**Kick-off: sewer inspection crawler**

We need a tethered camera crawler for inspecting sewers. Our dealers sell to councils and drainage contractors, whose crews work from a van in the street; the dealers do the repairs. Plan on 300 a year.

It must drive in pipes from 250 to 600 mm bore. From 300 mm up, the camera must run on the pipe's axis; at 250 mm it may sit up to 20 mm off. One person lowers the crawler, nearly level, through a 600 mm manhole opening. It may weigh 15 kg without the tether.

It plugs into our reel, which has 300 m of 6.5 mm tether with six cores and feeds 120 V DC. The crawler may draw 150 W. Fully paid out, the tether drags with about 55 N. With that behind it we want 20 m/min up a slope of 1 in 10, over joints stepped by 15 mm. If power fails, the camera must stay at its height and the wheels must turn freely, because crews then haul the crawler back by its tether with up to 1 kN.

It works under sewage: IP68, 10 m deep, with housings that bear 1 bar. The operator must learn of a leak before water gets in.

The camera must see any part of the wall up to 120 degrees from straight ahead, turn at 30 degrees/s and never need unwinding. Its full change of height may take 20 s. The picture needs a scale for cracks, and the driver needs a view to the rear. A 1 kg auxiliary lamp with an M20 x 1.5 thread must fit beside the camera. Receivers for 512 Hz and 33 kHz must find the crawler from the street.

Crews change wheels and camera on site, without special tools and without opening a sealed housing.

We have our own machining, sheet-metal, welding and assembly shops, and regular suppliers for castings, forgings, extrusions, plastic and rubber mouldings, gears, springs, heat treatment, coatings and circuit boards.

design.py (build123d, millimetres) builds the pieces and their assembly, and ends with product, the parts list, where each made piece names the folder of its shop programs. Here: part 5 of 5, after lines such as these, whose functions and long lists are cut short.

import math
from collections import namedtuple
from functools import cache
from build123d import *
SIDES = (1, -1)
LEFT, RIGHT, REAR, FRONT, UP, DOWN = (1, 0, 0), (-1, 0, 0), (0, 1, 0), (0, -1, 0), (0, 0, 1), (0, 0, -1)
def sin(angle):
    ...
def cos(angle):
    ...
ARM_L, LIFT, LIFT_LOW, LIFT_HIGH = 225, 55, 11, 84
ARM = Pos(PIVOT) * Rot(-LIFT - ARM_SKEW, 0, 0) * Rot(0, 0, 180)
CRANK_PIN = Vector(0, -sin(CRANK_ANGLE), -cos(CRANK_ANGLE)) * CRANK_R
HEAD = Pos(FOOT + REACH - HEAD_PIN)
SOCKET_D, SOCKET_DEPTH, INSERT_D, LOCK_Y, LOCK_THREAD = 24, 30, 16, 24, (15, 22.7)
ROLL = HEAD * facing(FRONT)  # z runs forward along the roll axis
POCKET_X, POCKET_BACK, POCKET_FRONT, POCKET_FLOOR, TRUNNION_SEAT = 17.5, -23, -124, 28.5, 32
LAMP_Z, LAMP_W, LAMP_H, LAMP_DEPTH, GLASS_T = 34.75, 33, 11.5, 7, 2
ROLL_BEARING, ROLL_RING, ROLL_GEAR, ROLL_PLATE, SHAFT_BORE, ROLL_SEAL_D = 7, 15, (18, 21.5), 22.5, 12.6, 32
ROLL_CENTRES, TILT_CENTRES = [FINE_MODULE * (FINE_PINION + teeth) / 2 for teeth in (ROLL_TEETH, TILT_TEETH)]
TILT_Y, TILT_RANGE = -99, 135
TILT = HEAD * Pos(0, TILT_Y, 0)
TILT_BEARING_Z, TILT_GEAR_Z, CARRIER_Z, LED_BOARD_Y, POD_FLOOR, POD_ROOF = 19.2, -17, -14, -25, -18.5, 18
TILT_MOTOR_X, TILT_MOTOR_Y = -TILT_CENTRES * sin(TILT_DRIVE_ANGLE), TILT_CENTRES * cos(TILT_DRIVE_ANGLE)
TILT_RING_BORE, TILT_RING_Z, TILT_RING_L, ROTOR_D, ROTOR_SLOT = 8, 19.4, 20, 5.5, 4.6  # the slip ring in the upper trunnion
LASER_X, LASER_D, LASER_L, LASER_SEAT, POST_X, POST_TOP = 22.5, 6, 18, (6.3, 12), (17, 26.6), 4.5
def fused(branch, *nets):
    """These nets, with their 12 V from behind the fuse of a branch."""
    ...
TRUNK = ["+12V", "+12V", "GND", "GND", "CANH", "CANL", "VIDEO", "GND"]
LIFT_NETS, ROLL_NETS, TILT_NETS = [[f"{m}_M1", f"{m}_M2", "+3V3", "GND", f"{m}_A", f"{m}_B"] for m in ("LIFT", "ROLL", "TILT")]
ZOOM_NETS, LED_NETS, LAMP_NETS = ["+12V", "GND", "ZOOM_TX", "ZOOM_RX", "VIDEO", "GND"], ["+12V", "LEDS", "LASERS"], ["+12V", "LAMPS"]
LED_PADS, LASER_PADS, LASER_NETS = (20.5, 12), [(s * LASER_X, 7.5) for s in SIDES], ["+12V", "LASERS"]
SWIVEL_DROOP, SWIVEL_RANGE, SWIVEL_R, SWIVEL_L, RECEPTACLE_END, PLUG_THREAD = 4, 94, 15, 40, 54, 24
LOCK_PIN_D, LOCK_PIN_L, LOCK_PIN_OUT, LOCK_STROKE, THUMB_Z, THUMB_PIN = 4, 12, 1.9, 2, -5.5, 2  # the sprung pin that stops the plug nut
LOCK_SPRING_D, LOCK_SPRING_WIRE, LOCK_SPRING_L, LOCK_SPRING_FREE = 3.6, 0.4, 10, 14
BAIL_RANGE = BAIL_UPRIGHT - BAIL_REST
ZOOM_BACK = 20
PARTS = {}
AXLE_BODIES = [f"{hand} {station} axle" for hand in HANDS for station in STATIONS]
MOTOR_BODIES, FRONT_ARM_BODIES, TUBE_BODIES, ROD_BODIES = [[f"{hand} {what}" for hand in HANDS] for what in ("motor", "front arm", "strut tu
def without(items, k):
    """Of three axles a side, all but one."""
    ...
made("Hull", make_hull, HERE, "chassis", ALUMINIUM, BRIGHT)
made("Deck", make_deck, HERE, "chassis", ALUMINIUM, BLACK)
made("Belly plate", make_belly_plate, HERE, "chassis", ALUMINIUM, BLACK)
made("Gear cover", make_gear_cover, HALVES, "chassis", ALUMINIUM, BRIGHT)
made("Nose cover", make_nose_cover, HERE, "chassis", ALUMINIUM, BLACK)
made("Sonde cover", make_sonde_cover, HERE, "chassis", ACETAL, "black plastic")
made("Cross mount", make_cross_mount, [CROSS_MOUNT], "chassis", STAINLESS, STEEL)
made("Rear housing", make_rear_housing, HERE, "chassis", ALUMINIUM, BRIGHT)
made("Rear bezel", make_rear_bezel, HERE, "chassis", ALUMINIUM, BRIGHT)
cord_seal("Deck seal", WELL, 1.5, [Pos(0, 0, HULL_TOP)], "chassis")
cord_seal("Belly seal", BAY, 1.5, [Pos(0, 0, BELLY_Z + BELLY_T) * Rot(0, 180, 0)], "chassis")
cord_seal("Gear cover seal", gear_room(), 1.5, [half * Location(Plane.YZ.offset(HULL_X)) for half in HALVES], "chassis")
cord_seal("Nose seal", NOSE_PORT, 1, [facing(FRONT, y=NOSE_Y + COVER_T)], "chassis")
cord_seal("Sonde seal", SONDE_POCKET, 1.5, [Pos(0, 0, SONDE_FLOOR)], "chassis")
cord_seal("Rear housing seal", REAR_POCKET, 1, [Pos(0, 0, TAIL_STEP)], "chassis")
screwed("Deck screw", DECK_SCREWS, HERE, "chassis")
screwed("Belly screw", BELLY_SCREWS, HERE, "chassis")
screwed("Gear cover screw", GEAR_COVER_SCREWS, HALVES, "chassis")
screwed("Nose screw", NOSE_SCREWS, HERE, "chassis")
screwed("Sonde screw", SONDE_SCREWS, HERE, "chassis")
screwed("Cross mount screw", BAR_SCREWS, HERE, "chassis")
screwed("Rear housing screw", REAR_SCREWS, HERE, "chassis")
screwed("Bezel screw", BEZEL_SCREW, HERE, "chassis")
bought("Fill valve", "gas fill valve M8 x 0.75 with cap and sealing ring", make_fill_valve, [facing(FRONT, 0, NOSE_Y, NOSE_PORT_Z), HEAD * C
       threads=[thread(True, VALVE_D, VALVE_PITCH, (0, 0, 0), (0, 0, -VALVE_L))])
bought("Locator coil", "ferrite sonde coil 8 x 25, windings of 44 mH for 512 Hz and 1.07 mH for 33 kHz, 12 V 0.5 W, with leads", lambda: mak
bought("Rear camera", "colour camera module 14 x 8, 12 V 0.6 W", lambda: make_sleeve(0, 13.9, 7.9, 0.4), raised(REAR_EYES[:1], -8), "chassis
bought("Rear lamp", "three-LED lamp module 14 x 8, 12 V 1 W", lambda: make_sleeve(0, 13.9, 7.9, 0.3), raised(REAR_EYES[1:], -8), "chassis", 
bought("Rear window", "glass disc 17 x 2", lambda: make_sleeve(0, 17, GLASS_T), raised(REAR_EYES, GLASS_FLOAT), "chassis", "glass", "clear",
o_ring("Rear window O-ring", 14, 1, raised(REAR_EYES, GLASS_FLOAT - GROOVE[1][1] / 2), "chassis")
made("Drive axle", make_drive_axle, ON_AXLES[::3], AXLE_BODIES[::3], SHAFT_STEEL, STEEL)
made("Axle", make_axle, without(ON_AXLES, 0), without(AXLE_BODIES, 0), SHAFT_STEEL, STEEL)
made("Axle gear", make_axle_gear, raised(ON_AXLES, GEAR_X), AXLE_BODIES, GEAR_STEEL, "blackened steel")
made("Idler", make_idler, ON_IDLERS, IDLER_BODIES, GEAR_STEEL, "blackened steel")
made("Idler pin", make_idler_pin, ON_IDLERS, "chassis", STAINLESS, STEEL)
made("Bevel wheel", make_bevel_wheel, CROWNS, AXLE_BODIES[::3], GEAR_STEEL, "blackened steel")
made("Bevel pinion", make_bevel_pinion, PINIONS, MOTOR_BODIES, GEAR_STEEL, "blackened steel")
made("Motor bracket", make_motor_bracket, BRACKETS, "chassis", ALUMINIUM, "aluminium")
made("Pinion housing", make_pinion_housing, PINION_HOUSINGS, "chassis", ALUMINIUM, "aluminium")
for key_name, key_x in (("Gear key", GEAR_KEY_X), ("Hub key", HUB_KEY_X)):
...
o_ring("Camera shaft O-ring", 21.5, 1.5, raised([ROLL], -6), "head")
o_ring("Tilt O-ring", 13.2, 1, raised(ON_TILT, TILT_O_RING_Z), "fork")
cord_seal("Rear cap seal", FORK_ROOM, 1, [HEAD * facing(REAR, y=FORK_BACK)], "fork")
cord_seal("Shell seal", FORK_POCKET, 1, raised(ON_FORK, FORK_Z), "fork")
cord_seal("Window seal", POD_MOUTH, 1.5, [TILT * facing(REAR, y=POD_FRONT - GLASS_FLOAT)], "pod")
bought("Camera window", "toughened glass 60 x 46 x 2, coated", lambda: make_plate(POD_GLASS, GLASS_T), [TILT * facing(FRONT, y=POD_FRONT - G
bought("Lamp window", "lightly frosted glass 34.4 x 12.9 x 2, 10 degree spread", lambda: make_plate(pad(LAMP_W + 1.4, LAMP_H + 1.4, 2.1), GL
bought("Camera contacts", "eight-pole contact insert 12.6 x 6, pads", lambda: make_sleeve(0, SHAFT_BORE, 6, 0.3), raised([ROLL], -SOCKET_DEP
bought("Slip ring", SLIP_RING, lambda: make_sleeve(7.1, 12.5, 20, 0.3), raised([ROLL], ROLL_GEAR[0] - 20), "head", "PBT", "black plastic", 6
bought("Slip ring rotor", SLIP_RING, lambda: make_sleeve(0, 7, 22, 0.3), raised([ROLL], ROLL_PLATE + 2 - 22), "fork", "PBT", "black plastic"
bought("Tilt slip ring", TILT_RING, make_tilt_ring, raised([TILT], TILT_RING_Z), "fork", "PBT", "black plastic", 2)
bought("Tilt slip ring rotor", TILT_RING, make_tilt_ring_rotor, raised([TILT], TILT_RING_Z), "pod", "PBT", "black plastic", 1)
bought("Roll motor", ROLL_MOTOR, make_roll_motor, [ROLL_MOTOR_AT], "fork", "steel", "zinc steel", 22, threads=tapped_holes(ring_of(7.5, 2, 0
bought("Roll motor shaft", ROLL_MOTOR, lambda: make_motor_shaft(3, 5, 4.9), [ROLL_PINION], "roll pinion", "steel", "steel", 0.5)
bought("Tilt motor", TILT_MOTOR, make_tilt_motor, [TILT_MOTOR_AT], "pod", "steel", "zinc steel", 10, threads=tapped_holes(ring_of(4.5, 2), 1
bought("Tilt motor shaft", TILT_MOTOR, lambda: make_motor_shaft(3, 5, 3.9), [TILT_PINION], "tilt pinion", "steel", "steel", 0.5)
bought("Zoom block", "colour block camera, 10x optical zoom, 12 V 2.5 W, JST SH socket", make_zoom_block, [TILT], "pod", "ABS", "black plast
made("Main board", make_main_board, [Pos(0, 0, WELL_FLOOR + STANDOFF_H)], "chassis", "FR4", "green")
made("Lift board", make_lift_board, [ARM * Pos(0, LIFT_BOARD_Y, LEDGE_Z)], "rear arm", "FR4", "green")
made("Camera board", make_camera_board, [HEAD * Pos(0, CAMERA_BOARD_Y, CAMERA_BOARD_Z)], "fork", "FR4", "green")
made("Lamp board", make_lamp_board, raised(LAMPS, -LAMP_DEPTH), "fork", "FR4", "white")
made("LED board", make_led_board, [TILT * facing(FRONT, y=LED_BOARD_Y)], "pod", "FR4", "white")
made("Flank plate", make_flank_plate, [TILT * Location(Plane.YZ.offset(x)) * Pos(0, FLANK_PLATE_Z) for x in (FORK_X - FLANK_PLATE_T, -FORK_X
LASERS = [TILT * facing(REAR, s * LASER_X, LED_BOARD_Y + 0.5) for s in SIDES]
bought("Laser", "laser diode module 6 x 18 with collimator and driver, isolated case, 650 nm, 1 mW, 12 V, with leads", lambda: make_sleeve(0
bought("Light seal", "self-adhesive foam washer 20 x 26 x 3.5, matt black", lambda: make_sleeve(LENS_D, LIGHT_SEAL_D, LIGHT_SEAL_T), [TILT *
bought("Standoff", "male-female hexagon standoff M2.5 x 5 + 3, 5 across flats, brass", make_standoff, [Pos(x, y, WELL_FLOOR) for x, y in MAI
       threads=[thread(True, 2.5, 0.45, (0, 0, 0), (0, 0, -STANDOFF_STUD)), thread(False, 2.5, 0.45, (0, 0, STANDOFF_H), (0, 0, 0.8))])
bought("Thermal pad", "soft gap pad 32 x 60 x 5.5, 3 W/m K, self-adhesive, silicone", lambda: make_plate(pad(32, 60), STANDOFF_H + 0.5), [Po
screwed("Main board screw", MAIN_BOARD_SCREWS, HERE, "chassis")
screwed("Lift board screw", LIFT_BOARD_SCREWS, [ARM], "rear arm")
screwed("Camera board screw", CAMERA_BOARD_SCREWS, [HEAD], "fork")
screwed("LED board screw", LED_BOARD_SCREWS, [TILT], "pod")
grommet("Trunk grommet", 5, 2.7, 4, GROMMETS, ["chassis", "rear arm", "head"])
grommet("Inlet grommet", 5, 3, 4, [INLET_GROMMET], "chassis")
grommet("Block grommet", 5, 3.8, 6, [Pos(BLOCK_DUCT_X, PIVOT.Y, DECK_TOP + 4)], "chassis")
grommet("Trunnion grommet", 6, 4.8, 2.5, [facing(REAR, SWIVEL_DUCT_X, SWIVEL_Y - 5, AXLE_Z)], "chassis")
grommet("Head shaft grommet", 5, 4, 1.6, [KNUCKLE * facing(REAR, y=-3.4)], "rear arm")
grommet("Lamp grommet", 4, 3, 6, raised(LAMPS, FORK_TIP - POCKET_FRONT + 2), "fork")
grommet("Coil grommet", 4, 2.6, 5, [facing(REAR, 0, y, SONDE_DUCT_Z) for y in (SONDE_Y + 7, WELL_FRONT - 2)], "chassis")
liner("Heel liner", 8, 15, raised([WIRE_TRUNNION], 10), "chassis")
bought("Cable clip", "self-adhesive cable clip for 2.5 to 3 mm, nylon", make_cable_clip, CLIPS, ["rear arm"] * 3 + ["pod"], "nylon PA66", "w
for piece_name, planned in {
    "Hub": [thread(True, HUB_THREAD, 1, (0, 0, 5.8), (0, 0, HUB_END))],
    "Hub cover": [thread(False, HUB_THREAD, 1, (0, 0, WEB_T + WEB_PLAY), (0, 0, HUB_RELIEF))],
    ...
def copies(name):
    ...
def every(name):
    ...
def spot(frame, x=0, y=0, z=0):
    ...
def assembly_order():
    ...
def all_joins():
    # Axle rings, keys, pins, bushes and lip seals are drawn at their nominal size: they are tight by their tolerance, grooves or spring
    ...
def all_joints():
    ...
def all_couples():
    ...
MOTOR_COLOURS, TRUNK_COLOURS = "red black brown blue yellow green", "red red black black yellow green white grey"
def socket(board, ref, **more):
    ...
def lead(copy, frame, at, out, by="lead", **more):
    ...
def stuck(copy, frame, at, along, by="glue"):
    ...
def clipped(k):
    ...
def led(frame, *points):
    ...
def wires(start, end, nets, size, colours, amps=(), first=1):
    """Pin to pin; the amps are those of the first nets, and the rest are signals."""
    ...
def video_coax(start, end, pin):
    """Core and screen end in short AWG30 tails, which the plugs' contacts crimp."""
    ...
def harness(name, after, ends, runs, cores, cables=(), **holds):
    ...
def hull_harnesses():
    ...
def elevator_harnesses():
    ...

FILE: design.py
def camera_harnesses():
    size = "AWG30 PTFE"
    lamp_ways = [
        [65, *led(HEAD, (0, POCKET_FRONT, LAMP_Z), (10, -114, 38), (13, -90, 43))],
        [85, *led(HEAD, (0, POCKET_FRONT, -LAMP_Z), (-3, TILT_Y, -37)), "floor", 62, *led(HEAD, (-10, -32, -28), (-21, -33, -16)), "wall", 62, *led(HEAD, (-21, -32, 16), (-12.5, -30, 27), (-12.5, -33, 42))],
    ]
    lamp_holds = [{}, {"floor": stuck("Fork-1", HEAD, (-7, -55, -POCKET_FLOOR - 0.8), REAR, "tape"), "wall": stuck("Fork-1", HEAD, (-26.2, -33, 0), UP, "tape")}]
    rotor_wires = (wires("ring", "zoom", fused("+12V_POD", *ZOOM_NETS[:4]), "AWG32 flex", "red black grey violet", (0.2, 0.2)) + wires("ring", "motor", TILT_NETS, "AWG32 flex", MOTOR_COLOURS, (0.1, 0.1), 7)
                   + wires("ring", "leds", fused("+12V_POD>+12V", *LED_NETS), "AWG32 flex", "orange white pink", (0.18, 0.14, 0.04), 13))
    stator_wires = [[net.split(">")[0], way.replace("ring", "board"), way, *rest] for net, way, _, *rest in rotor_wires]
    return [
        harness("Slip ring stator leads", "Camera contacts-1", {"ring": lead("Slip ring-1", ROLL, (0, 0, ROLL_GEAR[0] - 20), DOWN), "pads": lead("Camera contacts-1", ROLL, (0, 0, 6 - SOCKET_DEPTH), UP, "solder", row=LEFT, pitch=1.2)},
                [["ring", 23, "pads"]], wires("ring", "pads", TRUNK, size, TRUNK_COLOURS, (0.4,) * 4)),
        harness("Slip ring rotor leads", "Rear cap screw-4", {"board": socket("Camera", "J1", fitted_in_place=True), "ring": lead("Slip ring rotor-1", ROLL, (0, 0, ROLL_PLATE + 2), UP)},
                [{"via": ["ring", 50, *led(HEAD, (-1, -32, 5), (-3, -29, 22), (-3, -27.5, 31)), "board"], "cover": "twisted"}], wires("board", "ring", TRUNK, size, TRUNK_COLOURS, (0.4,) * 4)),
        harness("Roll motor leads", "Rear cap screw-4", {"board": socket("Camera", "J2"), "motor": lead("Roll motor-1", HEAD, (ROLL_CENTRES * cos(45), -40, 10 - ROLL_CENTRES * sin(45)), UP)},
                [["motor", 50, *led(HEAD, (10, -31, 18), (8.5, -27.5, 30)), "board"]], wires("board", "motor", ROLL_NETS, size, MOTOR_COLOURS, (0.1, 0.1))),
        *[harness(f"{which} lamp leads", "Lamp board-2", {"board": socket("Camera", f"J{4 + k}", fitted_in_place=True), "lamp": {"board": f"Lamp board-{k + 1}", "ref": "J1", "out": REAR}},
                  [["lamp", *lamp_ways[k], "board"]], wires("board", "lamp", fused("+12V_LAMPS>+12V", *LAMP_NETS), size, "red white", (0.1, 0.1)), **lamp_holds[k]) for k, which in enumerate(("Upper", "Lower"))],
        harness("Tilt slip ring leads", "Camera board screw-4", {"board": socket("Camera", "J3", fitted_in_place=True), "ring": lead("Tilt slip ring-1", TILT, (0, 0, TILT_RING_Z + TILT_RING_L), UP)},
                [["ring", 28, *led(TILT, (-4, 7, 43.5)), "board"]], stator_wires, [video_coax("board", "ring", 5)]),
        harness("Pod harness", "Camera board screw-4",
                {"ring": lead("Tilt slip ring rotor-1", TILT, (0, 0, POD_ROOF), DOWN), "leds": socket("LED", "J1", out=REAR),
                 "zoom": lead("Zoom block-1", TILT, (8, ZOOM_BACK, -4), REAR, "JST SH 6", row=LEFT, fitted_in_place=True, keyed="black housing"),
                 "motor": lead("Tilt motor-1", TILT, (TILT_MOTOR_X + 6, TILT_MOTOR_Y, 13), LEFT, "JST SH 6", row=REAR, fitted_in_place=True, keyed="white housing")},
                [["ring", 58, *led(TILT, (2, -8, 14), (12, -13, 14), (18, -5, 10)), "clip"],  # the loop lets the optics be plugged before they go in
                 ["clip", 40, *led(TILT, (15, 31, -4)), "zoom"], ["clip", 50, *led(TILT, (21, 24, 4), (19, 28, 13)), "motor"], ["clip", 95, *led(TILT, (19, 20, 0), (24, 27, 4), (23, 20, 13), (24, 6, 6), (22, -12, 12)), "leds"]],
                rotor_wires, [video_coax("ring", "zoom", 5)], clip=clipped(3)),
        *[harness(f"{hand} laser leads", "Carrier screw-2", {"board": socket("LED", f"J{2 + k}", out=REAR), "laser": lead(f"Laser-{k + 1}", LASERS[k], (0, 0, LASER_L), UP)},
                  [["laser", 80, *led(TILT, (x, 8, -4), (x, 19, z / 2), (x, 8, z)), "board"]], wires("board", "laser", LASER_NETS, size, "red black"))
          for k, (hand, (x, z)) in enumerate(zip(("Left", "Right"), LASER_PADS))],
    ]


def all_harnesses():
    return hull_harnesses() + elevator_harnesses() + camera_harnesses()


if __name__ == "__main__":
    assembly = Compound(children=[
        *copies("Hull"),  # Hull
        *copies("Deck"),  # Deck
        *copies("Belly plate"),  # Belly plate
        *copies("Gear cover"),  # Gear cover
        *copies("Nose cover"),  # Nose cover
        *copies("Sonde cover"),  # Sonde cover
        *copies("Cross mount"),  # Cross mount
        *copies("Rear housing"),  # Rear housing
        *copies("Rear bezel"),  # Rear bezel
        *copies("Deck seal"),  # Deck seal
        *copies("Belly seal"),  # Belly seal
        *copies("Gear cover seal"),  # Gear cover seal
        *copies("Nose seal"),  # Nose seal
        *copies("Sonde seal"),  # Sonde seal
        *copies("Rear housing seal"),  # Rear housing seal
        *copies("Deck screw"),  # Deck screw
        *copies("Belly screw"),  # Belly screw
        *copies("Gear cover screw"),  # Gear cover screw
        *copies("Nose screw"),  # Nose screw
        *copies("Sonde screw"),  # Sonde screw
        *copies("Cross mount screw"),  # Cross mount screw
        *copies("Rear housing screw"),  # Rear housing screw
        *copies("Bezel screw"),  # Bezel screw
        *copies("Fill valve"),  # Fill valve
        *copies("Locator coil"),  # Locator coil
        *copies("Rear camera"),  # Rear camera
        *copies("Rear lamp"),  # Rear lamp
        *copies("Rear window"),  # Rear window
        *copies("Rear window O-ring"),  # Rear window O-ring
        *copies("Drive axle"),  # Drive axle
        *copies("Axle"),  # Axle
        *copies("Axle gear"),  # Axle gear
        *copies("Idler"),  # Idler
        *copies("Idler pin"),  # Idler pin
        *copies("Bevel wheel"),  # Bevel wheel
        *copies("Bevel pinion"),  # Bevel pinion
        *copies("Motor bracket"),  # Motor bracket
        *copies("Pinion housing"),  # Pinion housing
        *copies("Gear key"),  # Gear key
        *copies("Hub key"),  # Hub key
        *copies("Hull bearing outer ring"),  # Hull bearing outer ring
        *copies("Hull bearing inner ring"),  # Hull bearing inner ring
        *copies("Cover bearing outer ring"),  # Cover bearing outer ring
        *copies("Cover bearing inner ring"),  # Cover bearing inner ring
        *copies("Idler bearing outer ring"),  # Idler bearing outer ring
        *copies("Idler bearing inner ring"),  # Idler bearing inner ring
        *copies("Pinion bearing outer ring"),  # Pinion bearing outer ring
        *copies("Pinion bearing inner ring"),  # Pinion bearing inner ring
        *copies("Shank bearing outer ring"),  # Shank bearing outer ring
        *copies("Shank bearing inner ring"),  # Shank bearing inner ring
        *copies("Axle seal"),  # Axle seal
        *copies("Dirt seal"),  # Dirt seal
        *copies("Bevel wheel pin"),  # Bevel wheel pin
        *copies("Bevel pinion pin"),  # Bevel pinion pin
        *copies("Drive motor"),  # Drive motor
        *copies("Drive motor shaft"),  # Drive motor shaft
        *copies("Motor pad"),  # Motor pad
        *copies("Clutch"),  # Clutch
        *copies("Clutch rotor"),  # Clutch rotor
        *copies("Face screw"),  # Face screw
        *copies("Bracket screw"),  # Bracket screw
        *copies("Housing screw"),  # Housing screw
        *copies("Converter"),  # Converter
        *copies("Converter pad"),  # Converter pad
        *copies("Converter screw"),  # Converter screw
        *copies("Hub"),  # Hub
        *copies("Hub cover"),  # Hub cover
        *copies("End rim"),  # End rim
        *copies("End tyre"),  # End tyre
        *copies("Middle rim"),  # Middle rim
        *copies("Middle tyre"),  # Middle tyre
        *copies("Hub washer"),  # Hub washer
        *copies("Hub screw"),  # Hub screw
        *copies("Hub O-ring"),  # Hub O-ring
        *copies("Swivel"),  # Swivel
        *copies("Swivel trunnion"),  # Swivel trunnion
        *copies("Plug barrel"),  # Plug barrel
        *copies("Plug nut"),  # Plug nut
        *copies("Tether anchor"),  # Tether anchor
        *copies("Plug lock pin"),  # Plug lock pin
        *copies("Thumb stud"),  # Thumb stud
        *copies("Lock spring"),  # Lock spring
        *copies("Gland O-ring"),  # Gland O-ring
        *copies("Swivel O-ring"),  # Swivel O-ring
        *copies("Trunnion O-ring"),  # Trunnion O-ring
        *copies("Plug O-ring"),  # Plug O-ring
        *copies("Swivel screw"),  # Swivel screw
        *copies("Duct plug"),  # Duct plug
        *copies("Tether receptacle"),  # Tether receptacle
        *copies("Tether contacts"),  # Tether contacts
        *copies("Bend sleeve"),  # Bend sleeve
        *copies("Ferrule"),  # Ferrule
        *copies("Bail"),  # Bail
        *copies("Bail eye"),  # Bail eye
        *copies("Bail collar"),  # Bail collar
        *copies("Bail stud"),  # Bail stud
        *copies("Bail screw"),  # Bail screw
        *copies("Bail stop"),  # Bail stop
        *copies("Upright stop"),  # Upright stop
        *copies("Left pivot block"),  # Left pivot block
        *copies("Right pivot block"),  # Right pivot block
        *copies("Wire trunnion"),  # Wire trunnion
        *copies("Crank trunnion"),  # Crank trunnion
        *copies("Crank"),  # Crank
        *copies("Rear arm"),  # Rear arm
        *copies("Arm cover"),  # Arm cover
        *copies("Lift cartridge"),  # Lift cartridge
        *copies("Bearing plate"),  # Bearing plate
        *copies("Lift screw"),  # Lift screw
        *copies("Lift nut"),  # Lift nut
        *copies("Nut guide"),  # Nut guide
        *copies("Lift link"),  # Lift link
        *copies("Front arm"),  # Front arm
        *copies("Pivot stud"),  # Pivot stud
        *copies("Head shaft"),  # Head shaft
        *copies("Head block"),  # Head block
        *copies("Channel lid"),  # Channel lid
        *copies("Seal sleeve"),  # Seal sleeve
        *copies("Port cap"),  # Port cap
        *copies("Camera lock"),  # Camera lock
        *copies("Block screw"),  # Block screw
        *copies("Block bolt"),  # Block bolt
        *copies("Stud screw"),  # Stud screw
        *copies("Arm screw"),  # Arm screw
        *copies("Cartridge screw"),  # Cartridge screw
        *copies("Retainer screw"),  # Retainer screw
        *copies("Lift motor screw"),  # Lift motor screw
        *copies("Coupling screw"),  # Coupling screw
        *copies("Guide screw"),  # Guide screw
        *copies("Crank screw"),  # Crank screw
        *copies("Head shaft screw"),  # Head shaft screw
        *copies("Channel screw"),  # Channel screw
        *copies("Block dowel"),  # Block dowel
        *copies("Crank trunnion pin"),  # Crank trunnion pin
        *copies("Link pin"),  # Link pin
        *copies("Camera key"),  # Camera key
        *copies("Front arm bush"),  # Front arm bush
        *copies("Heel bush"),  # Heel bush
        *copies("Ear bush"),  # Ear bush
        *copies("Heel O-ring"),  # Heel O-ring
        *copies("Block O-ring"),  # Block O-ring
        *copies("Duct O-ring"),  # Duct O-ring
        *copies("Head shaft O-ring"),  # Head shaft O-ring
        *copies("Ear O-ring"),  # Ear O-ring
        *copies("Port O-ring"),  # Port O-ring
        *copies("Lock O-ring"),  # Lock O-ring
        *copies("Arm seal"),  # Arm seal
        *copies("Channel seal"),  # Channel seal
        *copies("Thrust bearing outer ring"),  # Thrust bearing outer ring
        *copies("Thrust bearing inner ring"),  # Thrust bearing inner ring
        *copies("Lock nut"),  # Lock nut
        *copies("Lift motor"),  # Lift motor
        *copies("Lift motor shaft"),  # Lift motor shaft
        *copies("Strut tube"),  # Strut tube
        *copies("Strut rod"),  # Strut rod
        *copies("Camera socket"),  # Camera socket
        *copies("Port socket"),  # Port socket
        *copies("Camera shaft"),  # Camera shaft
        *copies("Roll gear"),  # Roll gear
        *copies("Rear cap"),  # Rear cap
        *copies("Clamp ring"),  # Clamp ring
        *copies("Roll motor plate"),  # Roll motor plate
        *copies("Camera pinion"),  # Camera pinion
        *copies("Fork"),  # Fork
        *copies("Fork shell"),  # Fork shell
        *copies("Upper tilt trunnion"),  # Upper tilt trunnion
        *copies("Lower tilt trunnion"),  # Lower tilt trunnion
        *copies("Tilt gear"),  # Tilt gear
        *copies("Tilt housing"),  # Tilt housing
        *copies("Guard"),  # Guard
        *copies("Optics carrier"),  # Optics carrier
        *copies("Tilt stop"),  # Tilt stop
        *copies("Rear cap screw"),  # Rear cap screw
        *copies("Shell screw"),  # Shell screw
        *copies("Shell end screw"),  # Shell end screw
        *copies("Apron screw"),  # Apron screw
        *copies("Ring screw"),  # Ring screw
        *copies("Plate screw"),  # Plate screw
        *copies("Roll gear screw"),  # Roll gear screw
        *copies("Roll motor screw"),  # Roll motor screw
        *copies("Tilt trunnion screw"),  # Tilt trunnion screw
        *copies("Tilt gear screw"),  # Tilt gear screw
        *copies("Tilt motor screw"),  # Tilt motor screw
        *copies("Zoom screw"),  # Zoom screw
        *copies("Carrier screw"),  # Carrier screw
        *copies("Guard screw"),  # Guard screw
        *copies("Roll bearing outer ring"),  # Roll bearing outer ring
        *copies("Roll bearing inner ring"),  # Roll bearing inner ring
        *copies("Tilt bearing outer ring"),  # Tilt bearing outer ring
        *copies("Tilt bearing inner ring"),  # Tilt bearing inner ring
        *copies("Roll seal"),  # Roll seal
        *copies("Tilt seal"),  # Tilt seal
        *copies("Plate spacer"),  # Plate spacer
        *copies("Camera shaft O-ring"),  # Camera shaft O-ring
        *copies("Tilt O-ring"),  # Tilt O-ring
        *copies("Rear cap seal"),  # Rear cap seal
        *copies("Shell seal"),  # Shell seal
        *copies("Window seal"),  # Window seal
        *copies("Camera window"),  # Camera window
        *copies("Lamp window"),  # Lamp window
        *copies("Camera contacts"),  # Camera contacts
        *copies("Slip ring"),  # Slip ring
        *copies("Slip ring rotor"),  # Slip ring rotor
        *copies("Tilt slip ring"),  # Tilt slip ring
        *copies("Tilt slip ring rotor"),  # Tilt slip ring rotor
        *copies("Roll motor"),  # Roll motor
        *copies("Roll motor shaft"),  # Roll motor shaft
        *copies("Tilt motor"),  # Tilt motor
        *copies("Tilt motor shaft"),  # Tilt motor shaft
        *copies("Zoom block"),  # Zoom block
        *copies("Main board"),  # Main board
        *copies("Lift board"),  # Lift board
        *copies("Camera board"),  # Camera board
        *copies("Lamp board"),  # Lamp board
        *copies("LED board"),  # LED board
        *copies("Flank plate"),  # Flank plate
        *copies("Laser"),  # Laser
        *copies("Light seal"),  # Light seal
        *copies("Standoff"),  # Standoff
        *copies("Thermal pad"),  # Thermal pad
        *copies("Main board screw"),  # Main board screw
        *copies("Lift board screw"),  # Lift board screw
        *copies("Camera board screw"),  # Camera board screw
        *copies("LED board screw"),  # LED board screw
        *copies("Trunk grommet"),  # Trunk grommet
        *copies("Inlet grommet"),  # Inlet grommet
        *copies("Block grommet"),  # Block grommet
        *copies("Trunnion grommet"),  # Trunnion grommet
        *copies("Head shaft grommet"),  # Head shaft grommet
        *copies("Lamp grommet"),  # Lamp grommet
        *copies("Coil grommet"),  # Coil grommet
        *copies("Heel liner"),  # Heel liner
        *copies("Cable clip"),  # Cable clip
    ])

    bodies = {"chassis": []}

    for part_name, entry in PARTS.items():
        for copy_name, carrier in zip(every(part_name), entry.bodies):
            bodies.setdefault(carrier, []).append(copy_name)

    product = {
        "name": "Sewer pipe inspection crawler",
        "yearly": 300,
        "pieces": {name: entry.sheet for name, entry in PARTS.items()},
        "bodies": bodies,
        "joins": all_joins(),
        "joints": all_joints(),
        "stops": [
            {"joint": "swivel", "at": 0, "between": ["Swivel-1", "Hull-1"]},
            {"joint": "swivel", "at": SWIVEL_RANGE, "between": ["Swivel-1", "Hull-1"]},
            {"joint": "bail", "at": 0, "between": ["Bail-1", "Bail stop-1"]},
            {"joint": "bail", "at": BAIL_RANGE, "between": ["Bail eye-1", "Upright stop-1"]},
            *[{"joint": "plug lock", "at": end, "between": ["Thumb stud-1", "Swivel-1"]} for end in (0, LOCK_STROKE)],
            *[{"joint": "camera tilt", "at": s * TILT_RANGE, "between": ["Optics carrier-1", "Tilt stop-1"]} for s in SIDES],
        ],
        "loops": [
            *[{"between": [body, "head"], "at": spot(place, z=2), "axis": LEFT} for body, place in zip(FRONT_ARM_BODIES, STUDS[2:4])],
            *[{"between": [body, "rear arm"], "at": spot(place, z=2), "axis": LEFT} for body, place in zip(TUBE_BODIES, STUDS[6:])],
            {"between": ["lift link", "chassis"], "at": spot(ARM, *CRANK_PIN), "axis": LEFT},
        ],
        "couples": all_couples(),
        "springs": [{"copy": "Lock spring-1", "from": ["swivel", spot(PLUG_LOCK, z=-LOCK_PIN_L - LOCK_SPRING_L)], "to": ["plug lock", spot(PLUG_LOCK, z=-LOCK_PIN_L)]}],
        "rolls": {"along": FRONT, "wheels": [list(pair) for pair in zip(without(AXLE_BODIES, 1), every("End tyre"))]},
        "drives": [
            # 1.7 N m and, at 45 V, 122 rpm through the 2:1 bevel pair: 23 m/min
            *[{"joint": AXLE_BODIES[3 * h], "by": [f"Drive motor-{h + 1}", f"Drive motor shaft-{h + 1}"], "rated": 3, "peak": 6, "speed": 366} for h in range(2)],
            # 1 N m on the greased M8 screw pushes 1100 N at a lever of 9.4 to 12 mm; 11.4 turns take 14 s. The gas struts add 3.1 N m at the foot of the lift.
            {"joint": "lift", "by": ["Lift motor-1", "Lift motor shaft-1"], "rated": 10, "peak": 14, "speed": 5},
            {"joint": "camera roll", "by": ["Roll motor-1", "Roll motor shaft-1"], "rated": 0.5, "peak": 0.8, "speed": 35},
            {"joint": "camera tilt", "by": ["Tilt motor-1", "Tilt motor shaft-1"], "rated": 0.25, "peak": 0.5, "speed": 35},
        ],
        "tools": [{"on": "Head block-1", "at": spot(PORT), "payload_kg": 1}],  # a lamp on the accessory port: 2.5 kg with the camera
        "harnesses": all_harnesses(),
        "order": assembly_order(),
        "show": [
            {"move": {"lift": LIFT_LOW - LIFT}, "seconds": 1},
            {"light": True, "seconds": 0.3},
            {"move": {"roll": 300}, "seconds": 1.5},
            {"move": {"lift": LIFT_HIGH - LIFT}, "seconds": 1.2},
            {"move": {"camera tilt": 90}, "seconds": 0.7},
            {"move": {"camera roll": 360}, "seconds": 1.6},
            {"move": {"camera tilt": -90}, "seconds": 0.9},
            {"move": {"camera tilt": 0, "lift": 0}, "seconds": 0.8},
        ],
        "spec": {"grams": 12500, "volts": 120, "watts": 150, "ip": 68, "loads": [{"in": "Hull-1", "bar": 2}]},
    }
